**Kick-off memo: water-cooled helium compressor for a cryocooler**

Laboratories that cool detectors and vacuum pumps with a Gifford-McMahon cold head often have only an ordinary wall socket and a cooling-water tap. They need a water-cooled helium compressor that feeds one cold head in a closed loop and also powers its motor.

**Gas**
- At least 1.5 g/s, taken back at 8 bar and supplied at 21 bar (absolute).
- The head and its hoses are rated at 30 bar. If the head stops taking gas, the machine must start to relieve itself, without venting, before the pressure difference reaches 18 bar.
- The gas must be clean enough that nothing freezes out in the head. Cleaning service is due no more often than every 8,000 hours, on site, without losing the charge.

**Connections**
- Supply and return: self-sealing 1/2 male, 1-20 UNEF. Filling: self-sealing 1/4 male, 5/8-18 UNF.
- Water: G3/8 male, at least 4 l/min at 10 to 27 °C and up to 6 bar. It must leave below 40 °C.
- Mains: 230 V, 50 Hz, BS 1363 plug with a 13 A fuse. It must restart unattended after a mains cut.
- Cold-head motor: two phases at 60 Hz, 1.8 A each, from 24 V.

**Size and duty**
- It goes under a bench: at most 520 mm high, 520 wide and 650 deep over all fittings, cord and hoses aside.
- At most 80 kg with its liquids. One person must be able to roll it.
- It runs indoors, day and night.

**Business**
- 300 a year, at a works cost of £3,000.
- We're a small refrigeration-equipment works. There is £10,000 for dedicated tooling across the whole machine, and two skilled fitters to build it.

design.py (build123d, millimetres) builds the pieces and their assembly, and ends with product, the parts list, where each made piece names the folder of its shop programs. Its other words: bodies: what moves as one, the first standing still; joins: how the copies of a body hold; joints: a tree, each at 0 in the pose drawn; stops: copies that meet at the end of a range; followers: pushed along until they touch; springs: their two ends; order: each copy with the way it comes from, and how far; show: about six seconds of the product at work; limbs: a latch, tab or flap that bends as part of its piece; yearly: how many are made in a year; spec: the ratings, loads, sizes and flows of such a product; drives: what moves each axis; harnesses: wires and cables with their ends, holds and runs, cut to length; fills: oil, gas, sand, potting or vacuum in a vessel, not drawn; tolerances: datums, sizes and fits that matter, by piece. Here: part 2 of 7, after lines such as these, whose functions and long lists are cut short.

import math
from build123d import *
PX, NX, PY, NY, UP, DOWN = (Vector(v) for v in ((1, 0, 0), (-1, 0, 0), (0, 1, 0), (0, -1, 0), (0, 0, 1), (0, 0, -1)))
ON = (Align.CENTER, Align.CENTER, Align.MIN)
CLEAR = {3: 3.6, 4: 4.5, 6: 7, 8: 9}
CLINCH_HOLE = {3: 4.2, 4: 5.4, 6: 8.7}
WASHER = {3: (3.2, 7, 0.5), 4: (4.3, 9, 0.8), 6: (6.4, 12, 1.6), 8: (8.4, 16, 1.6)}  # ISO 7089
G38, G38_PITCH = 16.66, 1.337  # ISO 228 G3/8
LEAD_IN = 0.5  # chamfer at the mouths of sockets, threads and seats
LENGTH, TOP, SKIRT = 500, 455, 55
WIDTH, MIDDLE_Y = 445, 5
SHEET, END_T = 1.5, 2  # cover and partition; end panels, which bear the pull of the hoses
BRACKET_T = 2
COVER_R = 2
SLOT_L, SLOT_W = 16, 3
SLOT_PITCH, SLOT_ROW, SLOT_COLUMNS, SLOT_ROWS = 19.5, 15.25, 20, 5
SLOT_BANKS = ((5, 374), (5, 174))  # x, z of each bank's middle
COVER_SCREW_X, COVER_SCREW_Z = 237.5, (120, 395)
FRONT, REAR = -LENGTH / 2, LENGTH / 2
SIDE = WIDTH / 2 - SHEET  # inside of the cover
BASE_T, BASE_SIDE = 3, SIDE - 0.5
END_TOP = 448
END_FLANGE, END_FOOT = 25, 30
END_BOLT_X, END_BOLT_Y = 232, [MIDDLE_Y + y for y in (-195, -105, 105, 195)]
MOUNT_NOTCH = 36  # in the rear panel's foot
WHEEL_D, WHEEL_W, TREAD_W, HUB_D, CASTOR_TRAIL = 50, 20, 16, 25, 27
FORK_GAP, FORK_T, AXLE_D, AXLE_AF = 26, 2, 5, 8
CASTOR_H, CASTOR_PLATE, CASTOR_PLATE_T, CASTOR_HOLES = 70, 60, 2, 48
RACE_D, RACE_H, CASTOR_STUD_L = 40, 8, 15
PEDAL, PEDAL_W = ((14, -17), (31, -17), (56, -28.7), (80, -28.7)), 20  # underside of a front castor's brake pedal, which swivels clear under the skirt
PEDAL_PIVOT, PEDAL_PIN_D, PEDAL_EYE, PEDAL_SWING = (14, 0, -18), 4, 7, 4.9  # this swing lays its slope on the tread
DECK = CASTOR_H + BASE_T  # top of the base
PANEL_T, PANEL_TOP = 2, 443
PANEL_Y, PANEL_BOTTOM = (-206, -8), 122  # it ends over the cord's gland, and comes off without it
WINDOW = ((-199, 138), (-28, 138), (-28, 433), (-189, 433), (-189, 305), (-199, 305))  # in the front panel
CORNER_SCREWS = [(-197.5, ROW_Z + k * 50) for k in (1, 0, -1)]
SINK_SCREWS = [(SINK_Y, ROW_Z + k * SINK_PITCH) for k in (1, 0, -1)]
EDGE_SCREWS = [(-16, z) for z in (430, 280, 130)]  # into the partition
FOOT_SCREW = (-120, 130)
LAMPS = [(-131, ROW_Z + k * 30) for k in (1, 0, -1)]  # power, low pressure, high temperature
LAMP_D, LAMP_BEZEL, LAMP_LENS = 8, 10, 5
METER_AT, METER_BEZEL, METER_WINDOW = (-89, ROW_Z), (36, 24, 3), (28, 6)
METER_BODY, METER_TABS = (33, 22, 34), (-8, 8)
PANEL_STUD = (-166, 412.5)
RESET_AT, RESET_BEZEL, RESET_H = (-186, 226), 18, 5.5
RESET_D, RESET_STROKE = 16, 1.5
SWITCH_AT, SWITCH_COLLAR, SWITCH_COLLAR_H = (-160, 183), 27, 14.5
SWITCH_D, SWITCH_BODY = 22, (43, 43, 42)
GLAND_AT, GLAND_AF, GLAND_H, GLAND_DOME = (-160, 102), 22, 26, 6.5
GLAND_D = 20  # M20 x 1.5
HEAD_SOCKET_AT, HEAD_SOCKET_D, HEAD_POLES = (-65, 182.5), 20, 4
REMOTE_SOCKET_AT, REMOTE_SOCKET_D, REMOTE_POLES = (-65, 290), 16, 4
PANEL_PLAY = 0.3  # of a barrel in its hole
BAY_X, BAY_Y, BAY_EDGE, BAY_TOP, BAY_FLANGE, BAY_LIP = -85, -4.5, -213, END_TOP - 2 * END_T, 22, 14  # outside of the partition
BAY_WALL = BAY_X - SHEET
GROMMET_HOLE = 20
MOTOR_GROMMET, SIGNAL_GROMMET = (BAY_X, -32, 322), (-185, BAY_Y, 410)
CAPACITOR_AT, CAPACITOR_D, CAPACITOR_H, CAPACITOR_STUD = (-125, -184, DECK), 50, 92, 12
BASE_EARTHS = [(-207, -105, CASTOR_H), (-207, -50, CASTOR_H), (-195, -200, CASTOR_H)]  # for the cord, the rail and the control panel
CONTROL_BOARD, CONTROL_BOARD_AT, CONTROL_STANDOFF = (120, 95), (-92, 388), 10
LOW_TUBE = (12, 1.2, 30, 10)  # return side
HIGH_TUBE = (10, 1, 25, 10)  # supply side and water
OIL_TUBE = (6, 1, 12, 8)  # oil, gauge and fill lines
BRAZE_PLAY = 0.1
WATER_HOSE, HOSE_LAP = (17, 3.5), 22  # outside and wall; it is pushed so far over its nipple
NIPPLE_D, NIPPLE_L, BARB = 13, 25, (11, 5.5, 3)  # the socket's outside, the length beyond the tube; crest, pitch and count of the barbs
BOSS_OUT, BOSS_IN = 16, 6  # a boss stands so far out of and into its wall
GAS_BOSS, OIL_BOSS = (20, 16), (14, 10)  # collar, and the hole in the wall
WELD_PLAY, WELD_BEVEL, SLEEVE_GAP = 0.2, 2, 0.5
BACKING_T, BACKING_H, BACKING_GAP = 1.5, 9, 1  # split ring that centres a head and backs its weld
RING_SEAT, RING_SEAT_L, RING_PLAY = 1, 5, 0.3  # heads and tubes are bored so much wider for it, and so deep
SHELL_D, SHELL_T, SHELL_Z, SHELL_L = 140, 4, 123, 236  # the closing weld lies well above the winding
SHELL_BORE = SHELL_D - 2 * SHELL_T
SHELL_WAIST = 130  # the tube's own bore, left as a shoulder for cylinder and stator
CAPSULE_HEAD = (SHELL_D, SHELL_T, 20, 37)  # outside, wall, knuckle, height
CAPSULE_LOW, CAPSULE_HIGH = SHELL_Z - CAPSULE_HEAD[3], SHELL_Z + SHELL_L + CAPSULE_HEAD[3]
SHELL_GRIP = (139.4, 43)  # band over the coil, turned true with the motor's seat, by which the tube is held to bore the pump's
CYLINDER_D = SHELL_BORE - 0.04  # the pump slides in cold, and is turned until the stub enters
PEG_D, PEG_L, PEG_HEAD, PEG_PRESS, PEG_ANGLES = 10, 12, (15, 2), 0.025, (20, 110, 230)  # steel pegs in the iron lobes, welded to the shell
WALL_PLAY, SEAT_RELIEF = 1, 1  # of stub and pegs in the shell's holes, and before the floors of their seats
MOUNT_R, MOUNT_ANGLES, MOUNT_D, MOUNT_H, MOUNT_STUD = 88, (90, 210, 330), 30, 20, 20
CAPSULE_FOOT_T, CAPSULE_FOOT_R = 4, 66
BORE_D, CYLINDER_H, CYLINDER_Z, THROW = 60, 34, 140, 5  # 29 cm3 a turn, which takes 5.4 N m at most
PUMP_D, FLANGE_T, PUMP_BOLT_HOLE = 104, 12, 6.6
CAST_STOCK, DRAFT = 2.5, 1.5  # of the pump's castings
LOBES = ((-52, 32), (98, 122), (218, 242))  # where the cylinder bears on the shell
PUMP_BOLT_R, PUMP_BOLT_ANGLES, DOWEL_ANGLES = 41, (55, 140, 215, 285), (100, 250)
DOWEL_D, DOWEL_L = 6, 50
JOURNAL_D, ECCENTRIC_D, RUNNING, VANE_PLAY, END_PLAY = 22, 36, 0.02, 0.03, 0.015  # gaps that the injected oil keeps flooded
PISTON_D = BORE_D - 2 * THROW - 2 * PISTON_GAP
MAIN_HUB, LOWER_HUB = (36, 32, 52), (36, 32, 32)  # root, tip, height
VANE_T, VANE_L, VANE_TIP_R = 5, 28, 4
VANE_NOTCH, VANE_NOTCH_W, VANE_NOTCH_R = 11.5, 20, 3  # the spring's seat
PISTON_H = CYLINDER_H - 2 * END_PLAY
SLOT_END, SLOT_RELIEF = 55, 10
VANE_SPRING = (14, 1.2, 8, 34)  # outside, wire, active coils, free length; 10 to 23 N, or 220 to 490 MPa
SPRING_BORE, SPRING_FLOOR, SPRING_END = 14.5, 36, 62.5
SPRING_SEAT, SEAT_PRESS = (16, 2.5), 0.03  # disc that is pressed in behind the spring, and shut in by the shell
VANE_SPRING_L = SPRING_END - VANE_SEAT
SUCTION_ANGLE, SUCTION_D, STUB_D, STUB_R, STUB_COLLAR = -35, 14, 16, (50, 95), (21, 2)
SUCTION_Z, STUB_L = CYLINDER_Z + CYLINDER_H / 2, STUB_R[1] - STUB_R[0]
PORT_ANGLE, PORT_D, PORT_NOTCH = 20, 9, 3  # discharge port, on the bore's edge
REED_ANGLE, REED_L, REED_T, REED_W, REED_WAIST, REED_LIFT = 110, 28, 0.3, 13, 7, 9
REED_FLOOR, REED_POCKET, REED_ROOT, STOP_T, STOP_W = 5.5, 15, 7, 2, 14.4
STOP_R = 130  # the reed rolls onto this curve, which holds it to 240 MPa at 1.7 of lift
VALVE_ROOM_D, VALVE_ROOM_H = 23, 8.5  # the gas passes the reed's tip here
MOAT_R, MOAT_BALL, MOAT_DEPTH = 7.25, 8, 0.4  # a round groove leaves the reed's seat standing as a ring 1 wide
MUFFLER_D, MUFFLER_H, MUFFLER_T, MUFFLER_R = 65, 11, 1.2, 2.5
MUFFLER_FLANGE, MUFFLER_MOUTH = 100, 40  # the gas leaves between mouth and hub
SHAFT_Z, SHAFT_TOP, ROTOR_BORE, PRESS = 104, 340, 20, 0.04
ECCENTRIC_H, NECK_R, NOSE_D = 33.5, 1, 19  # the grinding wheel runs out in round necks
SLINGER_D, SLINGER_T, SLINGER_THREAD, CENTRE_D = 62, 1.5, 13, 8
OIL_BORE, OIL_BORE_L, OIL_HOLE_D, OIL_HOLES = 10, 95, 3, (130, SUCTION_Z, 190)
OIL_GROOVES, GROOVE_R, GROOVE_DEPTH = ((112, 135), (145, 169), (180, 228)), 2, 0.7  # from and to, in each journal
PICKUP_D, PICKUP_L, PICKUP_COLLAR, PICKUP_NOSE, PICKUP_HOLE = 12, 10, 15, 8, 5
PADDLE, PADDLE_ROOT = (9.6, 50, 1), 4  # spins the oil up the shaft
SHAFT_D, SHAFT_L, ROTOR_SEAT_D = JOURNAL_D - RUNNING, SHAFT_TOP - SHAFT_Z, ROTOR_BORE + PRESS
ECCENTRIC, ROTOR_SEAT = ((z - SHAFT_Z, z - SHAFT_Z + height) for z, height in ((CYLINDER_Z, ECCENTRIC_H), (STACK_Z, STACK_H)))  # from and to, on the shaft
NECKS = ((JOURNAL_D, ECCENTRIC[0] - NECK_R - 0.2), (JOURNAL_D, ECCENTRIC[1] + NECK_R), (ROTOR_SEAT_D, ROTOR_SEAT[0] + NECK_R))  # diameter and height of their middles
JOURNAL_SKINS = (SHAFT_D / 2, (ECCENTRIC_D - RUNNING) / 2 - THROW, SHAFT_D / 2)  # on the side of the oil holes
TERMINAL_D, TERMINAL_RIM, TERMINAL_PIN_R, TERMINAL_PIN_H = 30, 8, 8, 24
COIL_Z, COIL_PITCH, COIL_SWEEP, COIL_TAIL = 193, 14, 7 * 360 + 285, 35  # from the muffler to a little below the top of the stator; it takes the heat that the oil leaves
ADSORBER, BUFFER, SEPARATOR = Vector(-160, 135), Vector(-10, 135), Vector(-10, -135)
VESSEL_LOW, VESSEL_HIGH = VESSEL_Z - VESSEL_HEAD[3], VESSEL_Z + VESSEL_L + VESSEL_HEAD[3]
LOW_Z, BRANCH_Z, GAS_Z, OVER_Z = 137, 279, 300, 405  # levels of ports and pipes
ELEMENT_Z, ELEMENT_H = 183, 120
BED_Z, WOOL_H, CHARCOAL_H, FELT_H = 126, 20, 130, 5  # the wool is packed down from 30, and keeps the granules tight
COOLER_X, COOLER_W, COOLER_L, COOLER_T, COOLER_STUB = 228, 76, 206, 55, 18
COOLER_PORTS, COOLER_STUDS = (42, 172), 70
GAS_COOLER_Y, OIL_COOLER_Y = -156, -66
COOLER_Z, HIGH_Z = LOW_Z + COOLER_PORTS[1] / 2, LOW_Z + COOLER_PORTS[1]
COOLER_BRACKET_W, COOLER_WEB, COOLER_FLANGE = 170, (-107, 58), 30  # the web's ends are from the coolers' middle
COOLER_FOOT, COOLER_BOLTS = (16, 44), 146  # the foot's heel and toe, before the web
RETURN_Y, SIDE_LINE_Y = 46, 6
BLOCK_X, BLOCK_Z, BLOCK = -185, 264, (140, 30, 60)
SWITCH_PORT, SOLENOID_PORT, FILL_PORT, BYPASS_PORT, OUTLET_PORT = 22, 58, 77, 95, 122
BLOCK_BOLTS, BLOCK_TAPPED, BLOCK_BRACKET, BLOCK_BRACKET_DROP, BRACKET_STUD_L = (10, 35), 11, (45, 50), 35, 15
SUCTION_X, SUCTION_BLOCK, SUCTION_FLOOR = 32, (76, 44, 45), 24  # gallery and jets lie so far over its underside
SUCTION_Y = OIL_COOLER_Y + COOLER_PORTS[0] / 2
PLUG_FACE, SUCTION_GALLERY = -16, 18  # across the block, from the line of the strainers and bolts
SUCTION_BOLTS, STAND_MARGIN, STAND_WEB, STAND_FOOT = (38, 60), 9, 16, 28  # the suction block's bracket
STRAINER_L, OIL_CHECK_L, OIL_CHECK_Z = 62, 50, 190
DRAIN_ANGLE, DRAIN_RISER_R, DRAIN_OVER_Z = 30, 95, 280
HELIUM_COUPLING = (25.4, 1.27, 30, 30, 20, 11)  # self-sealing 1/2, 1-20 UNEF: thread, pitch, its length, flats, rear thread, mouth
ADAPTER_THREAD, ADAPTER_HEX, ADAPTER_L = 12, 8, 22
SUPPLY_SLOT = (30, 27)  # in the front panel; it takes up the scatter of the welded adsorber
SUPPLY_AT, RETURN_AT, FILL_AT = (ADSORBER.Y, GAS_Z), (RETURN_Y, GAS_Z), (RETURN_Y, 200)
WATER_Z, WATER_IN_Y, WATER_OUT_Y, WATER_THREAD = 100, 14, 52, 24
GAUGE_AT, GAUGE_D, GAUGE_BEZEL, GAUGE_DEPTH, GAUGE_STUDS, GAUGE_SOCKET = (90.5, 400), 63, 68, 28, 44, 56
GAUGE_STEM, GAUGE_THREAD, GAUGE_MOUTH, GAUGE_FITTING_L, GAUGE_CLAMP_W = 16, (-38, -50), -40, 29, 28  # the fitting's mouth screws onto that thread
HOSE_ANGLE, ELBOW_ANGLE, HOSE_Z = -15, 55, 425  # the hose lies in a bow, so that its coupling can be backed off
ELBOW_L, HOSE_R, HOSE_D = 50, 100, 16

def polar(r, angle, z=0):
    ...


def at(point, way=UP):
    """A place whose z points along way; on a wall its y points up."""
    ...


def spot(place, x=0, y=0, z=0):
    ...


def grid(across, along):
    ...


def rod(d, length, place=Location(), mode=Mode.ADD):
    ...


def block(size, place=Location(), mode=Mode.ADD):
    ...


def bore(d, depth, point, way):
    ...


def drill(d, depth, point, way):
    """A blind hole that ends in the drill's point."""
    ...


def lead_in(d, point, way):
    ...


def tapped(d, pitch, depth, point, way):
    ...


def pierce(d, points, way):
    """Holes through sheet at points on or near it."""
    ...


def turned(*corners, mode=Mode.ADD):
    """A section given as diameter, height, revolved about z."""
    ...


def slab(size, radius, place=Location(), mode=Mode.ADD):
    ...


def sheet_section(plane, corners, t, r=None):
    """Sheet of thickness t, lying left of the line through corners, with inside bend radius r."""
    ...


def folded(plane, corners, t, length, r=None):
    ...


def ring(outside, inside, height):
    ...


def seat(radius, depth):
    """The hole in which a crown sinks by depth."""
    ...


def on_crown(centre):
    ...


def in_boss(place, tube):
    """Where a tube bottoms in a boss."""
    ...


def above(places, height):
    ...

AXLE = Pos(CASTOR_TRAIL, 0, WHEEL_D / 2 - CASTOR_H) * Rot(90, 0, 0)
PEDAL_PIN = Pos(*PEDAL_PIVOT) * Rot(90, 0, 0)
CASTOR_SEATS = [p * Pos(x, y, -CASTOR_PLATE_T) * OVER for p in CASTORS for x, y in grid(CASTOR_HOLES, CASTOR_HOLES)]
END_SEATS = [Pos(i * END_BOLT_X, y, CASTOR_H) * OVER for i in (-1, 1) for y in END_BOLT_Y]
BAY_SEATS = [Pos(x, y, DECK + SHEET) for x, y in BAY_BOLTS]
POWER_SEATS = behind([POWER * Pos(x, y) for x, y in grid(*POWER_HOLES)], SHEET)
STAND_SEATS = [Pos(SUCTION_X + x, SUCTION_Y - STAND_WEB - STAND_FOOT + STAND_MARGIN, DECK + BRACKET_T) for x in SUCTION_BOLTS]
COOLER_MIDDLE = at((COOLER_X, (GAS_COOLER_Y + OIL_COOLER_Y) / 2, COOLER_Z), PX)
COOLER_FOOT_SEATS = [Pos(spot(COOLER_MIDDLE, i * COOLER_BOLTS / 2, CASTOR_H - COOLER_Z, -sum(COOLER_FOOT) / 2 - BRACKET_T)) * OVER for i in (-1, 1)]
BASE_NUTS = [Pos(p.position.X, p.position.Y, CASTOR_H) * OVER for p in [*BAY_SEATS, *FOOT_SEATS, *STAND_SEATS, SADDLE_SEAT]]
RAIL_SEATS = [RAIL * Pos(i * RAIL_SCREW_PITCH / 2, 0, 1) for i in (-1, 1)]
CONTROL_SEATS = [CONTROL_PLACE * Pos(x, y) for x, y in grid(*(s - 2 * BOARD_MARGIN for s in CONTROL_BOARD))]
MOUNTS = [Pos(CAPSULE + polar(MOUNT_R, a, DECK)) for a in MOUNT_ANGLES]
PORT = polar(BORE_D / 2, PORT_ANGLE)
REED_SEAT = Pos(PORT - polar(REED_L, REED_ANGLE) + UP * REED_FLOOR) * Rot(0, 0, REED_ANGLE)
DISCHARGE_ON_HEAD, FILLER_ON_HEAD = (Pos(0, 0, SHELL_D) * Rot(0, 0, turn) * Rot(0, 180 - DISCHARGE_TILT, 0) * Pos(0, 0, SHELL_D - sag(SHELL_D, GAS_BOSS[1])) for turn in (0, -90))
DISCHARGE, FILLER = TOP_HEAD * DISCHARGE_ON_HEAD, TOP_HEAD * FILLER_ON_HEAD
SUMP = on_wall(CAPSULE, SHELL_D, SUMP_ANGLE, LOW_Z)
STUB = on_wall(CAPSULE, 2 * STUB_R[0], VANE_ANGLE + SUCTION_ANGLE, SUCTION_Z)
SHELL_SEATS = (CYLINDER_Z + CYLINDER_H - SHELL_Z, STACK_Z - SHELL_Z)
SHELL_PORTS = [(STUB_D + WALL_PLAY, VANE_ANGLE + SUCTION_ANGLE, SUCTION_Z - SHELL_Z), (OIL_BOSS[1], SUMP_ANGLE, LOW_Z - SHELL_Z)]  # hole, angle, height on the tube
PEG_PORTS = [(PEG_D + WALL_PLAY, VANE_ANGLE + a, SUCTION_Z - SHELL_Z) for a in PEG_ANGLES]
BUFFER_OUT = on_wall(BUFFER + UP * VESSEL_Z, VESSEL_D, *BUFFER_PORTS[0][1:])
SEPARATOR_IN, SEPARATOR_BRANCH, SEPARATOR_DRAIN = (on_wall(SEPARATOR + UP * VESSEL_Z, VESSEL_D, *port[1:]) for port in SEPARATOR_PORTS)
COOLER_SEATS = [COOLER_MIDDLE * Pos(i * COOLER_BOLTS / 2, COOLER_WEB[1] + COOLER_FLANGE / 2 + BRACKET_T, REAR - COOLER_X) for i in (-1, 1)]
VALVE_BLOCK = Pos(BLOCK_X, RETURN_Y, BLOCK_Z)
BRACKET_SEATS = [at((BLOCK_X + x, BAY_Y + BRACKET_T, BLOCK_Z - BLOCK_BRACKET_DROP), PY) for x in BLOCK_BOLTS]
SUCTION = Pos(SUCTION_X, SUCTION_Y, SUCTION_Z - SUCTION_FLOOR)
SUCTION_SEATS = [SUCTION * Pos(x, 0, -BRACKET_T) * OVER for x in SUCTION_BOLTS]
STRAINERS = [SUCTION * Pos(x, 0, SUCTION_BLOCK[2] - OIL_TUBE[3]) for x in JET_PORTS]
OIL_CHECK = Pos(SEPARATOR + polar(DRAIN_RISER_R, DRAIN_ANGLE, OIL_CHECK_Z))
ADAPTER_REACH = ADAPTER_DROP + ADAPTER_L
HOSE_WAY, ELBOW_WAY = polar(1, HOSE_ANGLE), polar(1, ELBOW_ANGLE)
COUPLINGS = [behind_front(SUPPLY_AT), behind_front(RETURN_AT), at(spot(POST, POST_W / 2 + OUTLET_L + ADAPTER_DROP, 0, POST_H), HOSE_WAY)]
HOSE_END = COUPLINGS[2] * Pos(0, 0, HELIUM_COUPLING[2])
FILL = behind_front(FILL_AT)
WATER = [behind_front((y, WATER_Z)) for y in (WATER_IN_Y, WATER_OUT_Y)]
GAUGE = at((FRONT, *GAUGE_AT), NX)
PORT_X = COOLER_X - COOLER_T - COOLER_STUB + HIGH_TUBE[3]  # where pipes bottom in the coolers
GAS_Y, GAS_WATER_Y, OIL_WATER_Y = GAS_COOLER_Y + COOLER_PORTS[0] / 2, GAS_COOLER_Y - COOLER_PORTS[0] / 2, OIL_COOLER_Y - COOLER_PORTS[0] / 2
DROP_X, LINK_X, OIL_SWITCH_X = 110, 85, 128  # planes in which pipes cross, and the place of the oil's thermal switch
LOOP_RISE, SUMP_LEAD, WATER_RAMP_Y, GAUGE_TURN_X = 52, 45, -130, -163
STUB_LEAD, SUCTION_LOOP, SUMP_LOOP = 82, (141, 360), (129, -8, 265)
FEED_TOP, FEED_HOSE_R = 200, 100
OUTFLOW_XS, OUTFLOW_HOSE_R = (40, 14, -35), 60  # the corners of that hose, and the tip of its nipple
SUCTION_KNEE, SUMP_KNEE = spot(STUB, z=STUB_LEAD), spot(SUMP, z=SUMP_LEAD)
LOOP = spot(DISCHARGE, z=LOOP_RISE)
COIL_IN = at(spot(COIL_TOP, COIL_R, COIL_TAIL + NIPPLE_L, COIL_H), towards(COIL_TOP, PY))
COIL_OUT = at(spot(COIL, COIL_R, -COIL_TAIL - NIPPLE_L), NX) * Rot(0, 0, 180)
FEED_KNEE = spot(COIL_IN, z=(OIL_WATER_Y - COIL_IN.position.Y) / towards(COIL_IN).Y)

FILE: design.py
FEED_END, OUTFLOW_END = at((FEED_KNEE.X, OIL_WATER_Y, FEED_TOP)) * Rot(0, 0, 90), at((OUTFLOW_XS[2], WATER_OUT_Y, WATER_Z), PX)
NIPPLE_TIPS = [FEED_END, COIL_IN, COIL_OUT, OUTFLOW_END]
BLOCK_END = BLOCK_X + BLOCK[0] - HIGH_TUBE[3]
BLOCK_SIDE = RETURN_Y - BLOCK[1] / 2 + OIL_TUBE[3]
FILL_X, GAUGE_X, OUTLET_X = (BLOCK_X + x for x in (FILL_PORT, SOLENOID_PORT, OUTLET_PORT))
GALLERY_Y = SUCTION_Y + SUCTION_GALLERY
INJECTION_TOP, DRAIN_TOP = (spot(p, z=STRAINER_L - OIL_TUBE[3]) for p in STRAINERS)
WATER_ENDS = [spot(p, z=HIGH_TUBE[3] - ADAPTER_L) for p in WATER]

RETURN_RUN = [spot(COUPLINGS[1], z=LOW_TUBE[3] - ADAPTER_REACH), (BLOCK_X + LOW_TUBE[3], RETURN_Y, GAS_Z)]
CHECK_RUN = [spot(VALVE_BLOCK, OUTLET_PORT, 0, BLOCK[2] - LOW_TUBE[3]), (OUTLET_X, RETURN_Y, OVER_Z), BUFFER + UP * OVER_Z, in_boss(on_crown(BUFFER), LOW_TUBE)]
BUFFER_RUN = [in_boss(BUFFER_OUT, LOW_TUBE), (BUFFER.X, GALLERY_Y, SUCTION_Z), (SUCTION_X + LOW_TUBE[3], GALLERY_Y, SUCTION_Z)]
SUCTION_RUN = [(SUCTION_X + SUCTION_BLOCK[0] - LOW_TUBE[3], GALLERY_Y, SUCTION_Z), (SUCTION_LOOP[0], GALLERY_Y, SUCTION_Z),
               *[(x, SUCTION_KNEE.Y, SUCTION_LOOP[1]) for x in (SUCTION_LOOP[0], SUCTION_KNEE.X)], SUCTION_KNEE, spot(STUB, z=STUB_L - LOW_TUBE[3])]
DISCHARGE_RUN = [in_boss(DISCHARGE, HIGH_TUBE), LOOP, (LOOP.X, GAS_Y, LOOP.Z), (DROP_X, GAS_Y, LOOP.Z), (DROP_X, GAS_Y, HIGH_Z), (PORT_X, GAS_Y, HIGH_Z)]
COOLED_RUN = [(PORT_X, GAS_Y, LOW_Z), in_boss(SEPARATOR_IN, HIGH_TUBE)]
BRANCH_RUN = [in_boss(SEPARATOR_BRANCH, HIGH_TUBE), (SEPARATOR.X, RETURN_Y, BRANCH_Z), (BLOCK_END, RETURN_Y, BRANCH_Z)]
ELBOW_RUN = [UP * in_boss(on_crown(SEPARATOR), HIGH_TUBE).Z, (0, 0, HOSE_Z), (ELBOW_L, 0, HOSE_Z)]
HOSE_TAIL = at(SEPARATOR + polar(ELBOW_L - HIGH_TUBE[3], ELBOW_ANGLE, HOSE_Z), ELBOW_WAY)
HOSE_TAIL_L, HOSE_END_L, FERRULE_L = 32, 44, 13
HOSE_KNEE = SEPARATOR + polar((ADSORBER - SEPARATOR).cross(HOSE_WAY).Z / ELBOW_WAY.cross(HOSE_WAY).Z, ELBOW_ANGLE, HOSE_Z)
HOSE_RUN = [spot(HOSE_TAIL, z=HOSE_TAIL_L - FERRULE_L), HOSE_KNEE, spot(HOSE_END, z=HOSE_END_L - FERRULE_L)]
RISER_RUN = [spot(SEPARATOR_IN, z=HIGH_TUBE[3] - BOSS_IN), SEPARATOR + UP * LOW_Z, SEPARATOR + UP * (ELEMENT_Z + 12)]
DIP_R, DIP_Z = 19, VESSEL_LOW + 9  # foot of the separator's dip pipe, which lifts the oil off its floor
DIP_RUN = [spot(SEPARATOR_DRAIN, z=OIL_TUBE[3] - BOSS_IN), SEPARATOR + polar(DIP_R, DRAIN_ANGLE, LOW_Z), SEPARATOR + polar(DIP_R, DRAIN_ANGLE, DIP_Z)]
# The buffer's dip pipe is a U: its mouth takes gas from above the oil that gathers at rest, and a bleed hole in its foot meters that oil back
BUFFER_DIP = spot(BUFFER_OUT, z=LOW_TUBE[3] - BOSS_IN)
U_R, U_FOOT_Z, U_MOUTH_Z, BLEED_D = 18, VESSEL_LOW + 14, 210, 1.5
U_LEAD, U_FALL, U_RISE = BUFFER.Y - BUFFER_DIP.Y - 2 * U_R, SUCTION_Z - U_FOOT_Z - 2 * U_R, U_MOUTH_Z - U_FOOT_Z - U_R  # its three straights
BLEED = at(BUFFER + UP * (U_FOOT_Z - LOW_TUBE[0] / 2) - BUFFER_DIP, DOWN)
DOWN_RUN = [spot(on_crown(ADSORBER), z=HIGH_TUBE[3] - BOSS_IN), ADSORBER + UP * (BED_Z - 12)]
SUMP_RUN = [in_boss(SUMP, OIL_TUBE), SUMP_KNEE, (SUMP_KNEE.X, SUMP_KNEE.Y, SUMP_LOOP[2]), SUMP_LOOP, (*SUMP_LOOP[:2], LOW_Z), (SUMP_LOOP[0], SUCTION_Y, LOW_Z), (PORT_X, SUCTION_Y, LOW_Z)]
INJECTION_RUN = [(PORT_X, SUCTION_Y, HIGH_Z), (INJECTION_TOP.X, SUCTION_Y, HIGH_Z), INJECTION_TOP]
DRAIN_RUN = [in_boss(SEPARATOR_DRAIN, OIL_TUBE), spot(OIL_CHECK, z=LOW_Z - OIL_CHECK_Z), spot(OIL_CHECK, z=OIL_TUBE[3])]
DRAIN_LOOP_RUN = [spot(OIL_CHECK, z=OIL_CHECK_L - OIL_TUBE[3]), spot(OIL_CHECK, z=DRAIN_OVER_Z - OIL_CHECK_Z), (DRAIN_TOP.X, SUCTION_Y, DRAIN_OVER_Z), DRAIN_TOP]
FILL_RUN = [(FILL_X, BLOCK_SIDE, GAS_Z), (FILL_X, SIDE_LINE_Y, GAS_Z), (FILL_X, SIDE_LINE_Y, FILL_AT[1]), (FILL_X, *FILL_AT), spot(FILL, z=OIL_TUBE[3] - ADAPTER_REACH)]
GAUGE_RUN = [(GAUGE_X, BLOCK_SIDE, BRANCH_Z), (GAUGE_X, SIDE_LINE_Y, BRANCH_Z), (GAUGE_X, SIDE_LINE_Y, GAUGE_AT[1]), (GAUGE_TURN_X, SIDE_LINE_Y, GAUGE_AT[1]),
             (GAUGE_TURN_X, *GAUGE_AT), spot(GAUGE, z=-GAUGE_SOCKET)]
WATER_IN_RUN = [WATER_ENDS[0], (DROP_X, WATER_IN_Y, WATER_Z), (DROP_X, WATER_RAMP_Y, WATER_Z), (DROP_X, GAS_WATER_Y, LOW_Z), (PORT_X, GAS_WATER_Y, LOW_Z)]
WATER_LINK_RUN = [(PORT_X, GAS_WATER_Y, HIGH_Z), (LINK_X, GAS_WATER_Y, HIGH_Z), (LINK_X, OIL_WATER_Y, HIGH_Z), (PORT_X, OIL_WATER_Y, HIGH_Z)]
COIL_FEED_RUN = [(PORT_X, OIL_WATER_Y, LOW_Z), (FEED_KNEE.X, OIL_WATER_Y, LOW_Z), spot(FEED_END, z=-NIPPLE_L)]
FEED_HOSE_RUN = [spot(FEED_END, z=-HOSE_LAP), FEED_KNEE, spot(COIL_IN, z=-HOSE_LAP)]
OUTFLOW_HOSE_RUN = [spot(COIL_OUT, z=-HOSE_LAP), (OUTFLOW_XS[0], COIL_OUT.position.Y, COIL_Z), (OUTFLOW_XS[1], WATER_OUT_Y, WATER_Z), spot(OUTFLOW_END, z=-HOSE_LAP)]
WATER_OUT_RUN = [WATER_ENDS[1], spot(OUTFLOW_END, z=-NIPPLE_L)]
GAS_SWITCH = Plane((LOOP.X, -20, LOOP.Z), PY, NX).location
OIL_SWITCH = Plane((OIL_SWITCH_X, SUCTION_Y, HIGH_Z), PX, UP).location


# ---- Cabinet
def centred(plane):
    return Plane(plane.origin + PY * MIDDLE_Y, plane.x_dir, plane.z_dir)


def make_cover():
    with BuildPart() as cover:
        folded(centred(Plane.YZ.offset(FRONT)), [(WIDTH / 2, SKIRT), (WIDTH / 2, TOP), (-WIDTH / 2, TOP), (-WIDTH / 2, SKIRT)], SHEET, LENGTH, COVER_R)
        with BuildSketch(Plane.XZ):
            with Locations(*SLOT_BANKS), GridLocations(SLOT_PITCH, SLOT_ROW, SLOT_COLUMNS, SLOT_ROWS):
                SlotOverall(SLOT_L, SLOT_W)
            with Locations(*[(i * COVER_SCREW_X, z) for i in (-1, 1) for z in COVER_SCREW_Z]):
                Circle(CLEAR[6] / 2)
        extrude(amount=WIDTH, both=True, mode=Mode.SUBTRACT)
    return cover.part


def make_base():
    bend = 2 * BASE_T
    with BuildPart() as base:
        folded(centred(Plane.YZ.offset(FRONT + bend)), [(BASE_SIDE, SKIRT), (BASE_SIDE, DECK), (-BASE_SIDE, DECK), (-BASE_SIDE, SKIRT)], BASE_T, LENGTH - 2 * bend)
        folded(centred(Plane.XZ.offset(bend - BASE_SIDE)), [(REAR, SKIRT), (REAR, DECK), (FRONT, DECK), (FRONT, SKIRT)], BASE_T, 2 * (BASE_SIDE - bend))
        pierce(CLINCH_HOLE[6], [p.position for p in BASE_NUTS], UP)
        pierce(CLEAR[6], [p.position for p in END_SEATS + COOLER_FOOT_SEATS], UP)
        pierce(6, [spot(p, z=-BASE_T) for p in CASTOR_SEATS] + BASE_EARTHS, UP)  # clinch studs
        pierce(CLEAR[8], [p.position for p in MOUNTS] + [CAPACITOR_AT], UP)
    return base.part


def end_panel(end):
    """A pan with four flanges; end is -1 at the front and 1 at the rear."""
    x, bend = end * REAR, 2 * END_T
    lip, foot = x - end * END_FLANGE, x - end * END_FOOT
    folded(centred(Plane.XY.offset(DECK + bend)), [(lip, -SIDE), (x, -SIDE), (x, SIDE), (lip, SIDE)][::end], END_T, END_TOP - DECK - 2 * bend)
    folded(centred(Plane.XZ.offset(bend - SIDE)), [(foot, DECK), (x, DECK), (x, END_TOP), (lip, END_TOP)][::end], END_T, 2 * (SIDE - bend))
    pierce(CLINCH_HOLE[6], [(end * COVER_SCREW_X, MIDDLE_Y + j * SIDE, z) for j in (-1, 1) for z in COVER_SCREW_Z], PY)
    pierce(CLINCH_HOLE[6], [(end * END_BOLT_X, y, DECK) for y in END_BOLT_Y], UP)


def panel_holes(d, places):
    pierce(d, [(FRONT, *p) for p in places], PX)


def make_front_panel():
    with BuildPart() as panel:
        end_panel(-1)
        with BuildSketch(Plane.YZ.offset(FRONT)) as window:
            Polygon(*WINDOW, align=None)
            fillet(window.vertices(), 4)
        extrude(amount=END_T, mode=Mode.SUBTRACT)
        panel_holes(CLINCH_HOLE[4], [*CORNER_SCREWS, FOOT_SCREW])
        panel_holes(CLEAR[4], EDGE_SCREWS)
        panel_holes(GLAND_D + PANEL_PLAY, [GLAND_AT])
        panel_holes(math.ceil(HELIUM_COUPLING[0]), [RETURN_AT])
        with BuildSketch(Plane(COUPLINGS[0])):
            SlotOverall(*SUPPLY_SLOT, rotation=90)
        extrude(amount=END_T, mode=Mode.SUBTRACT)
        panel_holes(math.ceil(G38), [FILL_AT, (WATER_IN_Y, WATER_Z), (WATER_OUT_Y, WATER_Z)])
        panel_holes(GAUGE_D + 1, [GAUGE_AT])
    return panel.part


def make_rear_panel():
    with BuildPart() as panel:
        end_panel(1)
        pierce(CLEAR[6], [p.position for p in COOLER_SEATS], PX)
        slab((MOUNT_NOTCH - 2, MOUNT_NOTCH, END_T), 8, MOUNTS[2], Mode.SUBTRACT)
    return panel.part


def make_control_panel():
    with BuildPart() as panel:
        slab((PANEL_Y[1] - PANEL_Y[0], PANEL_TOP - PANEL_BOTTOM, PANEL_T), 2, at((FRONT, sum(PANEL_Y) / 2, (PANEL_TOP + PANEL_BOTTOM) / 2), NX))
        block((METER_BODY[0] + PANEL_PLAY, METER_BODY[1] + PANEL_PLAY, PANEL_T), at((FRONT, *METER_AT), NX), Mode.SUBTRACT)
        panel_holes(CLEAR[4], [*CORNER_SCREWS, FOOT_SCREW, *EDGE_SCREWS, *SINK_SCREWS])
        panel_holes(LAMP_D + PANEL_PLAY, LAMPS)
        panel_holes(6, [PANEL_STUD])
        for d, place in ((RESET_D, RESET_AT), (SWITCH_D, SWITCH_AT), (HEAD_SOCKET_D, HEAD_SOCKET_AT), (REMOTE_SOCKET_D, REMOTE_SOCKET_AT)):
            panel_holes(d + PANEL_PLAY, [place])
    return panel.part

def make_partition():
    bend, inside, sill = 2 * SHEET, FRONT + END_T, DECK + 2 * END_T
    with BuildPart() as partition:
        folded(Plane.XY.offset(sill), [(BAY_X - BAY_LIP, BAY_EDGE), (BAY_X, BAY_EDGE), (BAY_X, BAY_Y), (inside, BAY_Y), (inside, BAY_Y - BAY_FLANGE)], SHEET, BAY_TOP - sill)
        folded(Plane.XZ.offset(bend - BAY_Y), [(BAY_WALL, DECK + BAY_FLANGE), (BAY_WALL, DECK), (BAY_X + BAY_FLANGE, DECK)], SHEET, BAY_Y - BAY_EDGE - 2 * bend)
        pierce(CLEAR[6], [p.position for p in BAY_SEATS], UP)
        pierce(CLINCH_HOLE[4], [(inside, *p) for p in EDGE_SCREWS] + [p.position for p in RAIL_SEATS], PX)
        pierce(CLINCH_HOLE[3], [spot(p, z=-CONTROL_STANDOFF) for p in CONTROL_SEATS], PX)
        pierce(6, [p.position for p in BRACKET_SEATS], PY)  # clinch studs
        pierce(CLEAR[3], [p.position for p in POWER_SEATS], PY)
        pierce(GROMMET_HOLE, [MOTOR_GROMMET], PX)
        pierce(GROMMET_HOLE, [SIGNAL_GROMMET], PY)
    return partition.part


def make_cooler_bracket():
    """It stands on the base, inside the rear panel's foot, and that panel steadies its top."""
    (knee, top), (heel, toe) = COOLER_WEB, COOLER_FOOT
    floor, depth = DECK + BRACKET_T - COOLER_Z, REAR - END_T - BRACKET_T - COOLER_X
    with BuildPart() as bracket:
        folded(Plane.YZ.offset(-COOLER_BRACKET_W / 2), [(floor, -toe), (floor, -heel), (knee, 0), (top, 0), (top, depth), (top + COOLER_FLANGE, depth)], BRACKET_T, COOLER_BRACKET_W)
        pierce(CLEAR[6], grid(OIL_COOLER_Y - GAS_COOLER_Y, COOLER_STUDS), UP)
        for seats, way in ((COOLER_SEATS, UP), (COOLER_FOOT_SEATS, PY)):
            pierce(CLINCH_HOLE[6], [spot(COOLER_MIDDLE.inverse() * p, z=-BASE_T) for p in seats], way)
    return bracket.part


def make_suction_bracket():
    first, floor = SUCTION_BOLTS[0] - STAND_MARGIN, DECK + BRACKET_T - SUCTION.position.Z
    with BuildPart() as bracket:
        folded(Plane.YZ.offset(first), [(SUCTION_BLOCK[1] / 2, 0), (-STAND_WEB, 0), (-STAND_WEB, floor), (-STAND_WEB - STAND_FOOT, floor)], BRACKET_T, SUCTION_BOLTS[1] + STAND_MARGIN - first)
        pierce(CLEAR[6], [p.position - SUCTION.position for p in SUCTION_SEATS + STAND_SEATS], UP)
    return bracket.part


def make_block_bracket():
    wall = BAY_Y - RETURN_Y
    with BuildPart() as bracket:
        folded(Plane.YZ, [(BLOCK[1] / 2, 0), (wall, 0), (wall, -BLOCK_BRACKET[1])], BRACKET_T, BLOCK_BRACKET[0])
        pierce(CLEAR[6], [(x, 0, 0) for x in BLOCK_BOLTS], UP)
        pierce(CLEAR[6], [(x, wall, -BLOCK_BRACKET_DROP) for x in BLOCK_BOLTS], PY)
    return bracket.part


def make_gauge_clamp():
    leg, back = GAUGE_BEZEL / 2 + 2 * SHEET, -GAUGE_DEPTH - SHEET
    with BuildPart() as clamp:
        folded(Plane.XZ.offset(-GAUGE_CLAMP_W / 2), [(-leg, -END_T), (-leg, back), (leg, back), (leg, -END_T)], SHEET, GAUGE_CLAMP_W)
        pierce(GAUGE_STEM + 2, [(0, 0, back)], UP)
        pierce(CLEAR[4], [(i * GAUGE_STUDS / 2, 0, back) for i in (-1, 1)], UP)
    return clamp.part


def make_castor_plate():
    under = -CASTOR_PLATE_T - RACE_H - FORK_T - 0.2
    with BuildPart() as plate:
        slab((CASTOR_PLATE, CASTOR_PLATE, CASTOR_PLATE_T), 5, Pos(0, 0, -CASTOR_PLATE_T))
        pierce(6.2, grid(CASTOR_HOLES, CASTOR_HOLES), UP)
        race = -CASTOR_PLATE_T - RACE_H / 2  # upper race and riveted king pin
        turned((0, -CASTOR_PLATE_T), (RACE_D - 11, -CASTOR_PLATE_T), (RACE_D - 3, race), (8, race), (8, under), (12, under), (8, under - 2), (0, under - 2))
    return plate.part


def make_castor_fork():
    crown, half = -CASTOR_PLATE_T - RACE_H, FORK_GAP / 2 + FORK_T
    with BuildPart() as fork:
        folded(Plane.YZ.offset(-RACE_D), [(half, -CASTOR_H), (half, crown), (-half, crown), (-half, -CASTOR_H)], FORK_T, 2 * RACE_D, 3)
        with BuildSketch(Plane.XZ) as side:
            Polygon((-RACE_D / 2, crown), (-RACE_D / 2, crown - RACE_H), (CASTOR_TRAIL - 3, AXLE.position.Z - 8), (CASTOR_TRAIL + 11, AXLE.position.Z - 8), (RACE_D / 2, crown), align=None)
            fillet(side.vertices().group_by(Axis.Y)[0], 7)
        extrude(amount=half, both=True, mode=Mode.INTERSECT)
        turned((0, crown), (RACE_D, crown), (RACE_D - 3, crown + RACE_H / 2), (0, crown + RACE_H / 2))
        pierce(8.2, [(0, 0, crown)], UP)
        rod(AXLE_D, 2 * half + 9.5, AXLE * Pos(0, 0, -half - 4))
        with BuildSketch(Plane(AXLE).offset(half), Plane(AXLE).offset(-half - 4)):  # nut and bolt head
            RegularPolygon(AXLE_AF / 2, 6, major_radius=False)
        extrude(amount=4)
    return fork.part


def make_braked_castor_fork():
    plain, half = make_castor_fork(), FORK_GAP / 2 + FORK_T + 1
    with BuildPart() as fork:
        add(plain)
        rod(PEDAL_PIN_D, 2 * half, PEDAL_PIN * Pos(0, 0, -half))
    return fork.part


def make_castor_pedal():
    """It turns on a pin in the fork, and a toe presses its slope onto the tread."""
    eye = FORK_GAP - 2
    with BuildPart() as pedal:
        folded(Plane.XZ.offset(-PEDAL_W / 2), PEDAL, FORK_T, PEDAL_W)
        fillet(pedal.edges().filter_by(Axis.Z).group_by(Axis.X)[-1], 5)
        rod(PEDAL_EYE, eye, PEDAL_PIN * Pos(0, 0, -eye / 2))
        rod(PEDAL_PIN_D + 0.1, FORK_GAP, PEDAL_PIN * Pos(0, 0, -FORK_GAP / 2), Mode.SUBTRACT)
    return pedal.part


def make_castor_wheel():
    side = [(HUB_D, WHEEL_W / 2), (WHEEL_D - 8, WHEEL_W / 2 - 1), (WHEEL_D - 7, TREAD_W / 2 + 0.3), (WHEEL_D, TREAD_W / 2)]
    with BuildPart() as wheel:
        turned(*side, *[(d, -z) for d, z in side[::-1]])
        rims = wheel.edges().filter_by(GeomType.CIRCLE).sort_by(SortBy.RADIUS)
        fillet(rims[:2] + rims[-2:], 1.5)
    return wheel.part


def make_castor_hub():
    side = [(AXLE_D + 0.2, FORK_GAP / 2 - 0.2), (13, FORK_GAP / 2 - 0.2), (14, 4), (HUB_D - 4, 4), (HUB_D - 3, TREAD_W / 2), (HUB_D, TREAD_W / 2)]
    with BuildPart() as hub:
        turned(*side, *[(d, -z) for d, z in side[::-1]])
    return hub.part


# ---- Capsule
def knuckle_place(d, knuckle):
    """The angle at which a head's crown blends into its knuckle, and the height at which that ends."""
    turn = math.asin((d / 2 - knuckle) / (d - knuckle))
    return turn, d - (d - knuckle) * math.cos(turn)


def dished_head(d, t, knuckle, height):
    """A torispherical head, its pole on the origin and open upward; the crown's radius is d."""
    turn, waist = knuckle_place(d, knuckle)
    with BuildSketch(Plane.XZ, mode=Mode.PRIVATE) as section:
        with BuildLine():
            for w in (0, t):
                blend = ((d - w) * math.sin(turn), d - (d - w) * math.cos(turn))
                RadiusArc((0, w), blend, w - d)
                RadiusArc(blend, (d / 2 - w, waist), w - knuckle)
                Line((d / 2 - w, waist), (d / 2 - w, height))
            Line((0, 0), (0, t))
            Line((d / 2 - t, height), (d / 2, height))
        make_face()
        chamfer(section.vertices().group_by(Axis.Y)[-1].sort_by(Axis.X)[-1], WELD_BEVEL)
    revolve(section.sketch, Axis.Z)
    turned((0, height), *ring_seat(d - 2 * t, height, -1), mode=Mode.SUBTRACT)


def wall_hole(d, tube_d, angle, z):
    bore(d, 12, polar(tube_d / 2 + 1, angle, z), -polar(1, angle))


def bevelled(d, length):
    """The outside of a tube, with a weld bevel at each end."""
    return [(d - 2 * WELD_BEVEL, 0), (d, WELD_BEVEL), (d, length - WELD_BEVEL), (d - 2 * WELD_BEVEL, length)]


def ring_seat(tube_bore, end, way):
    """From a tube's end inward; a short cone leads into the bore."""
    return [(tube_bore + RING_SEAT, end), (tube_bore + RING_SEAT, end + way * RING_SEAT_L), (tube_bore, end + way * (RING_SEAT_L + RING_SEAT))]


def shell_inside():
    return [*ring_seat(SHELL_BORE, 0, 1), (SHELL_BORE, SHELL_SEATS[0]), (SHELL_WAIST, SHELL_SEATS[0]),
            (SHELL_WAIST, SHELL_SEATS[1]), (SHELL_BORE, SHELL_SEATS[1]), *ring_seat(SHELL_BORE, SHELL_L, -1)[::-1]]


def shell_outside():
    band, step = SHELL_GRIP[0], SHELL_L - SHELL_GRIP[1]
    return [*bevelled(SHELL_D, SHELL_L)[:2], (SHELL_D, step - 2), (band, step), *bevelled(band, SHELL_L)[2:]]


def make_capsule_shell():
    with BuildPart() as shell:
        turned(*shell_outside(), *shell_inside()[::-1])
        for d, angle, z in SHELL_PORTS + PEG_PORTS:
            wall_hole(d, SHELL_D, angle, z)
    return shell.part


def backing_d(tube_bore):
    return tube_bore + RING_SEAT - RING_PLAY


def backing_ring(tube_bore):
    d = backing_d(tube_bore)
    with BuildPart() as piece:
        with BuildSketch():
            Circle(d / 2)
            Circle(d / 2 - BACKING_T, mode=Mode.SUBTRACT)
            Rectangle(d, BACKING_GAP, align=(Align.MIN, Align.CENTER), mode=Mode.SUBTRACT)
        extrude(amount=BACKING_H)
    return piece.part


def make_capsule_backing_ring():
    return backing_ring(SHELL_BORE)


def make_capsule_bottom():
    with BuildPart() as head:
        dished_head(*CAPSULE_HEAD)
    return head.part


def make_capsule_top():
    with BuildPart() as head:
        dished_head(*CAPSULE_HEAD)
        rod(TERMINAL_D, 3 * SHELL_T, mode=Mode.SUBTRACT)
        for port in above([DISCHARGE_ON_HEAD, FILLER_ON_HEAD], -2 * SHELL_T):
            rod(GAS_BOSS[1], 4 * SHELL_T, port, Mode.SUBTRACT)
    return head.part


def make_capsule_foot():
    with BuildPart() as foot:
        with BuildSketch() as outline:
            Circle(CAPSULE_FOOT_R)
            for angle in MOUNT_ANGLES:
                with Locations(polar(MOUNT_R / 2, angle)):
                    SlotCenterToCenter(MOUNT_R, MOUNT_D, rotation=angle)
            fillet([v for v in outline.vertices() if abs(Vector(v).length - CAPSULE_FOOT_R) < 0.01 and abs(v.Y) > 1], 10)
            Circle(seat(SHELL_D, DECK + MOUNT_H + CAPSULE_FOOT_T - CAPSULE_LOW) / 2, mode=Mode.SUBTRACT)
        extrude(amount=CAPSULE_FOOT_T)
        pierce(CLEAR[8], [polar(MOUNT_R, a) for a in MOUNT_ANGLES], UP)
    return foot.part


def cylinder_casting():
    """A solid disc with three lobes, parted in the middle, with stock on its faces and on the lobes."""
    rim = SHELL_BORE / 2 + CAST_STOCK
    with BuildPart() as casting:
        with BuildSketch(Plane.XY.offset(CYLINDER_H / 2)) as outline:
            for first, last in LOBES:
                Polygon((0, 0), polar(2 * rim, first), polar(2 * rim, last), align=None)
            Circle(rim, mode=Mode.INTERSECT)
            Circle(PUMP_D / 2)
            fillet([v for v in outline.vertices() if abs(Vector(v).length - PUMP_D / 2) < 0.01], 8)
        extrude(amount=CYLINDER_H / 2 + CAST_STOCK, both=True, taper=DRAFT)
    return casting.part


def cylinder_rim():
    """The lobes as turned, with a lead-in for the shell."""
    return [(CYLINDER_D - 0.6, CYLINDER_H), (CYLINDER_D, CYLINDER_H - 1.5), (CYLINDER_D, 0)]


def make_cylinder():
    middle, rim, casting = CYLINDER_H / 2, SHELL_BORE / 2, cylinder_casting()
    with BuildPart() as cylinder:
        add(casting)
        turned(*cylinder_rim(), (BORE_D, 0), (BORE_D, CYLINDER_H), mode=Mode.INTERSECT)
        block((SLOT_END, VANE_T, CYLINDER_H), Pos(SLOT_END / 2, 0), Mode.SUBTRACT)
        bore(SLOT_RELIEF, CYLINDER_H, (SLOT_END, 0, 0), UP)
        bore(SPRING_BORE, rim, (SPRING_FLOOR, 0, middle), PX)
        bore(SPRING_SEAT[0], rim, (SPRING_END, 0, middle), PX)
        bore(SUCTION_D, rim, (0, 0, middle), polar(1, SUCTION_ANGLE))
        bore(STUB_D, rim, polar(STUB_R[0] - SEAT_RELIEF, SUCTION_ANGLE, middle), polar(1, SUCTION_ANGLE))
        for angle in PEG_ANGLES:
            drill(PEG_D, PEG_L + SEAT_RELIEF, polar(SHELL_D / 2, angle, middle), -polar(1, angle))
        bore(PORT_D, PORT_NOTCH, PORT + UP * CYLINDER_H, DOWN)
        for angle in PUMP_BOLT_ANGLES:
            bore(6, CYLINDER_H, polar(PUMP_BOLT_R, angle), UP)
        for angle in DOWEL_ANGLES:
            bore(DOWEL_D, CYLINDER_H, polar(PUMP_BOLT_R, angle), UP)
    return cylinder.part


def peg_outside():
    d, (head, height) = PEG_D + PEG_PRESS, PEG_HEAD
    return [(d - 1, 0), (d, 1), (d, PEG_L), (head, PEG_L), (head, PEG_L + height)]


def make_pump_peg():
    with BuildPart() as peg:
        turned((0, 0), *peg_outside(), (0, PEG_L + PEG_HEAD[1]))
    return peg.part


def spring_seat_outside():
    d = SPRING_SEAT[0] + SEAT_PRESS
    return [(d - LEAD_IN, 0), (d, LEAD_IN), (d, SPRING_SEAT[1])]


def make_spring_seat():
    with BuildPart() as disc:
        turned((0, 0), *spring_seat_outside(), (0, SPRING_SEAT[1]))
    return disc.part


def bearing_back(hub):
    root, tip, height = hub
    return [(tip, height), (root, FLANGE_T + 2), (root + 4, FLANGE_T), (PUMP_D - 1, FLANGE_T), (PUMP_D, FLANGE_T - 0.5)]


def chamfered_bore(d, height):
    return [(d + 2 * LEAD_IN, 0), (d, LEAD_IN), (d, height - LEAD_IN), (d + 2 * LEAD_IN, height)]


def bearing_plate(hub, way):
    """An iron flange that shuts the cylinder at z = 0, with a plain bearing in its hub."""
    turned(*[(d, z * way.Z) for d, z in (*bearing_back(hub), (PUMP_D, 0), *chamfered_bore(JOURNAL_D, hub[2]))])
    for angle in PUMP_BOLT_ANGLES:
        bore(PUMP_BOLT_HOLE, FLANGE_T, polar(PUMP_BOLT_R, angle), way)
    for angle in DOWEL_ANGLES:
        bore(DOWEL_D, FLANGE_T, polar(PUMP_BOLT_R, angle), way)


def valve_pocket():
    with BuildSketch(Plane(REED_SEAT), mode=Mode.PRIVATE) as pocket:
        with Locations((REED_L / 2, 0)):
            SlotCenterToCenter(REED_L, REED_POCKET)
        with Locations((REED_L, 0)):
            Circle(VALVE_ROOM_D / 2)
    return pocket.sketch


def make_main_bearing():
    with BuildPart() as bearing:
        bearing_plate(MAIN_HUB, UP)
        extrude(valve_pocket(), VALVE_ROOM_H, mode=Mode.SUBTRACT)
        with Locations(PORT + UP * (REED_FLOOR - MOAT_DEPTH + MOAT_BALL / 2)):
            Torus(MOAT_R, MOAT_BALL / 2, mode=Mode.SUBTRACT)
        bore(PORT_D, REED_FLOOR, PORT, UP)
        bore(4, REED_FLOOR, REED_SEAT.position, DOWN)
    return bearing.part


def make_lower_bearing():
    with BuildPart() as bearing:
        bearing_plate(LOWER_HUB, DOWN)
    return bearing.part


def make_muffler():
    """A hat over the discharge valve; it is spun with its crown down."""
    corners = [(MUFFLER_MOUTH / 2, 0), (MUFFLER_D / 2, 0), (MUFFLER_D / 2, MUFFLER_H - MUFFLER_T), (MUFFLER_FLANGE / 2, MUFFLER_H - MUFFLER_T)]
    with BuildPart() as muffler:
        revolve(sheet_section(Plane.XZ, corners, MUFFLER_T, MUFFLER_R), Axis.Z)
        pierce(CLEAR[6], [polar(PUMP_BOLT_R, -a, MUFFLER_H) for a in PUMP_BOLT_ANGLES + DOWEL_ANGLES], UP)  # the dowels' reamer passes too
    return muffler.part


def oil_groove(x, low, high):
    """A round groove along a journal whose skin lies at x."""
    with BuildSketch(Plane.XZ, mode=Mode.PRIVATE) as section:
        with Locations((x + GROOVE_R - GROOVE_DEPTH, (low + high) / 2)):
            SlotCenterToCenter(high - low, 2 * GROOVE_R, rotation=90)
            Rectangle(2 * GROOVE_R, SHAFT_L, align=(Align.MIN, Align.CENTER), mode=Mode.INTERSECT)
    revolve(section.sketch, Axis((x + GROOVE_R - GROOVE_DEPTH, 0, 0), UP), mode=Mode.SUBTRACT)


def make_eccentric_shaft():
    with BuildPart() as shaft:
        turned((0, 0), (SHAFT_D - 2, 0), (SHAFT_D, 1), (SHAFT_D, ROTOR_SEAT[0]), (ROTOR_SEAT_D, ROTOR_SEAT[0]), (ROTOR_SEAT_D, ROTOR_SEAT[1]),
               (NOSE_D, ROTOR_SEAT[1] + 2), (NOSE_D, SHAFT_L - LEAD_IN), (NOSE_D - 2 * LEAD_IN, SHAFT_L), (0, SHAFT_L))
        with BuildSketch(Plane.XZ), Locations(*[(d / 2, z) for d, z in NECKS]):
            Circle(NECK_R)
        revolve(axis=Axis.Z, mode=Mode.SUBTRACT)
        rod(ECCENTRIC_D - RUNNING, ECCENTRIC_H, Pos(-THROW, 0, ECCENTRIC[0]))  # its underside carries the rotor
        drill(OIL_BORE, OIL_BORE_L, (0, 0, 0), UP)
        bore(PICKUP_D, PICKUP_L + 2, (0, 0, 0), UP)
        lead_in(PICKUP_D, (0, 0, 0), UP)
        for x, z, (low, high) in zip(JOURNAL_SKINS, OIL_HOLES, OIL_GROOVES):
            bore(OIL_HOLE_D, ECCENTRIC_D, (0, 0, z - SHAFT_Z), PX)
            oil_groove(x, low - SHAFT_Z, high - SHAFT_Z)
        tapped(6, 1, SLINGER_THREAD, (0, 0, SHAFT_L), DOWN)
        turned((0, SHAFT_L), (0, SHAFT_L - CENTRE_D * math.cos(math.radians(30))), (CENTRE_D, SHAFT_L), mode=Mode.SUBTRACT)  # 60 degree centre
    return shaft.part


def pickup_outside():
    d = PICKUP_D + PRESS
    return [(d - 1, PICKUP_L), (d, PICKUP_L - 1.5), (d, 0), (PICKUP_COLLAR, 0), (PICKUP_COLLAR, -2), (PICKUP_HOLE + 3, -PICKUP_NOSE)]


def make_oil_pickup():
    with BuildPart() as pickup:
        turned((PICKUP_HOLE, PICKUP_L), *pickup_outside(), (PICKUP_HOLE, -PICKUP_NOSE))
        block((PICKUP_COLLAR, PADDLE[2] + BRAZE_PLAY, PADDLE_ROOT), Pos(0, 0, PICKUP_L - PADDLE_ROOT), Mode.SUBTRACT)
    return pickup.part


def make_oil_paddle():
    with BuildPart() as paddle:
        slab(PADDLE, 1, Pos(0, PADDLE[1] / 2))
    return paddle.part


def make_oil_slinger():
    """Throws the oil out of the gas that has passed the rotor."""
    return ring(SLINGER_D, WASHER[6][0], SLINGER_T)


def make_rolling_piston():
    with BuildPart() as piston:
        turned((PISTON_D, PISTON_H), (PISTON_D, 0), *chamfered_bore(ECCENTRIC_D, PISTON_H))
    return piston.part


def make_vane():
    with BuildPart() as vane:
        with BuildSketch():
            with Locations((VANE_L, 0)):
                SlotOverall(2 * VANE_L, 2 * VANE_TIP_R)
            Rectangle(2 * VANE_L, VANE_T - VANE_PLAY, mode=Mode.INTERSECT)
        extrude(amount=PISTON_H)
        slab((2 * VANE_NOTCH, VANE_NOTCH_W, VANE_T), VANE_NOTCH_R, at((VANE_L, -VANE_T / 2, PISTON_H / 2), PY), Mode.SUBTRACT)
    return vane.part


def coil_spring(spring, length):
    return ring(spring[0], spring[0] - 2 * spring[1], length)


def make_vane_spring():
    return coil_spring(VANE_SPRING, VANE_SPRING_L)


def reed_outline():
    with BuildSketch(mode=Mode.PRIVATE) as outline:
        with Locations((REED_ROOT / 4, 0)):  # the wide root keeps it straight in its pocket
            SlotCenterToCenter(REED_ROOT / 2, REED_POCKET - 0.4)
        with Locations((REED_L, 0)):
            Circle(REED_W / 2)
        Rectangle(REED_L, REED_WAIST, align=(Align.MIN, Align.CENTER))
        fillet([v for v in outline.vertices() if abs(abs(v.Y) - REED_WAIST / 2) < 0.01], 3)
        Circle(CLEAR[4] / 2, mode=Mode.SUBTRACT)
    return outline.sketch


def make_discharge_reed():
    with BuildPart() as reed:
        extrude(reed_outline(), REED_T)
    return reed.part


def make_reed_stop():
    tip = Pos(REED_ROOT, 0, STOP_R) * Rot(0, -REED_LIFT, 0) * Pos(0, 0, -STOP_R)
    with BuildPart() as stop:
        with BuildSketch(Plane.YZ.offset(REED_ROOT)):
            Rectangle(STOP_W, STOP_T, align=ON[1:])
        revolve(axis=Axis((REED_ROOT, 0, STOP_R), NY), revolution_arc=REED_LIFT)
        for end, flat in ((Pos(REED_ROOT, 0) * Rot(0, 0, 180), REED_ROOT), (tip, REED_L - REED_ROOT - STOP_R * math.radians(REED_LIFT))):
            with BuildSketch(Plane(end)):
                SlotCenterToCenter(2 * flat, STOP_W)
                Rectangle(REED_L, REED_L, align=(Align.MIN, Align.CENTER), mode=Mode.INTERSECT)
            extrude(amount=STOP_T)
        pierce(CLEAR[4], [(0, 0, 0)], UP)
    return stop.part
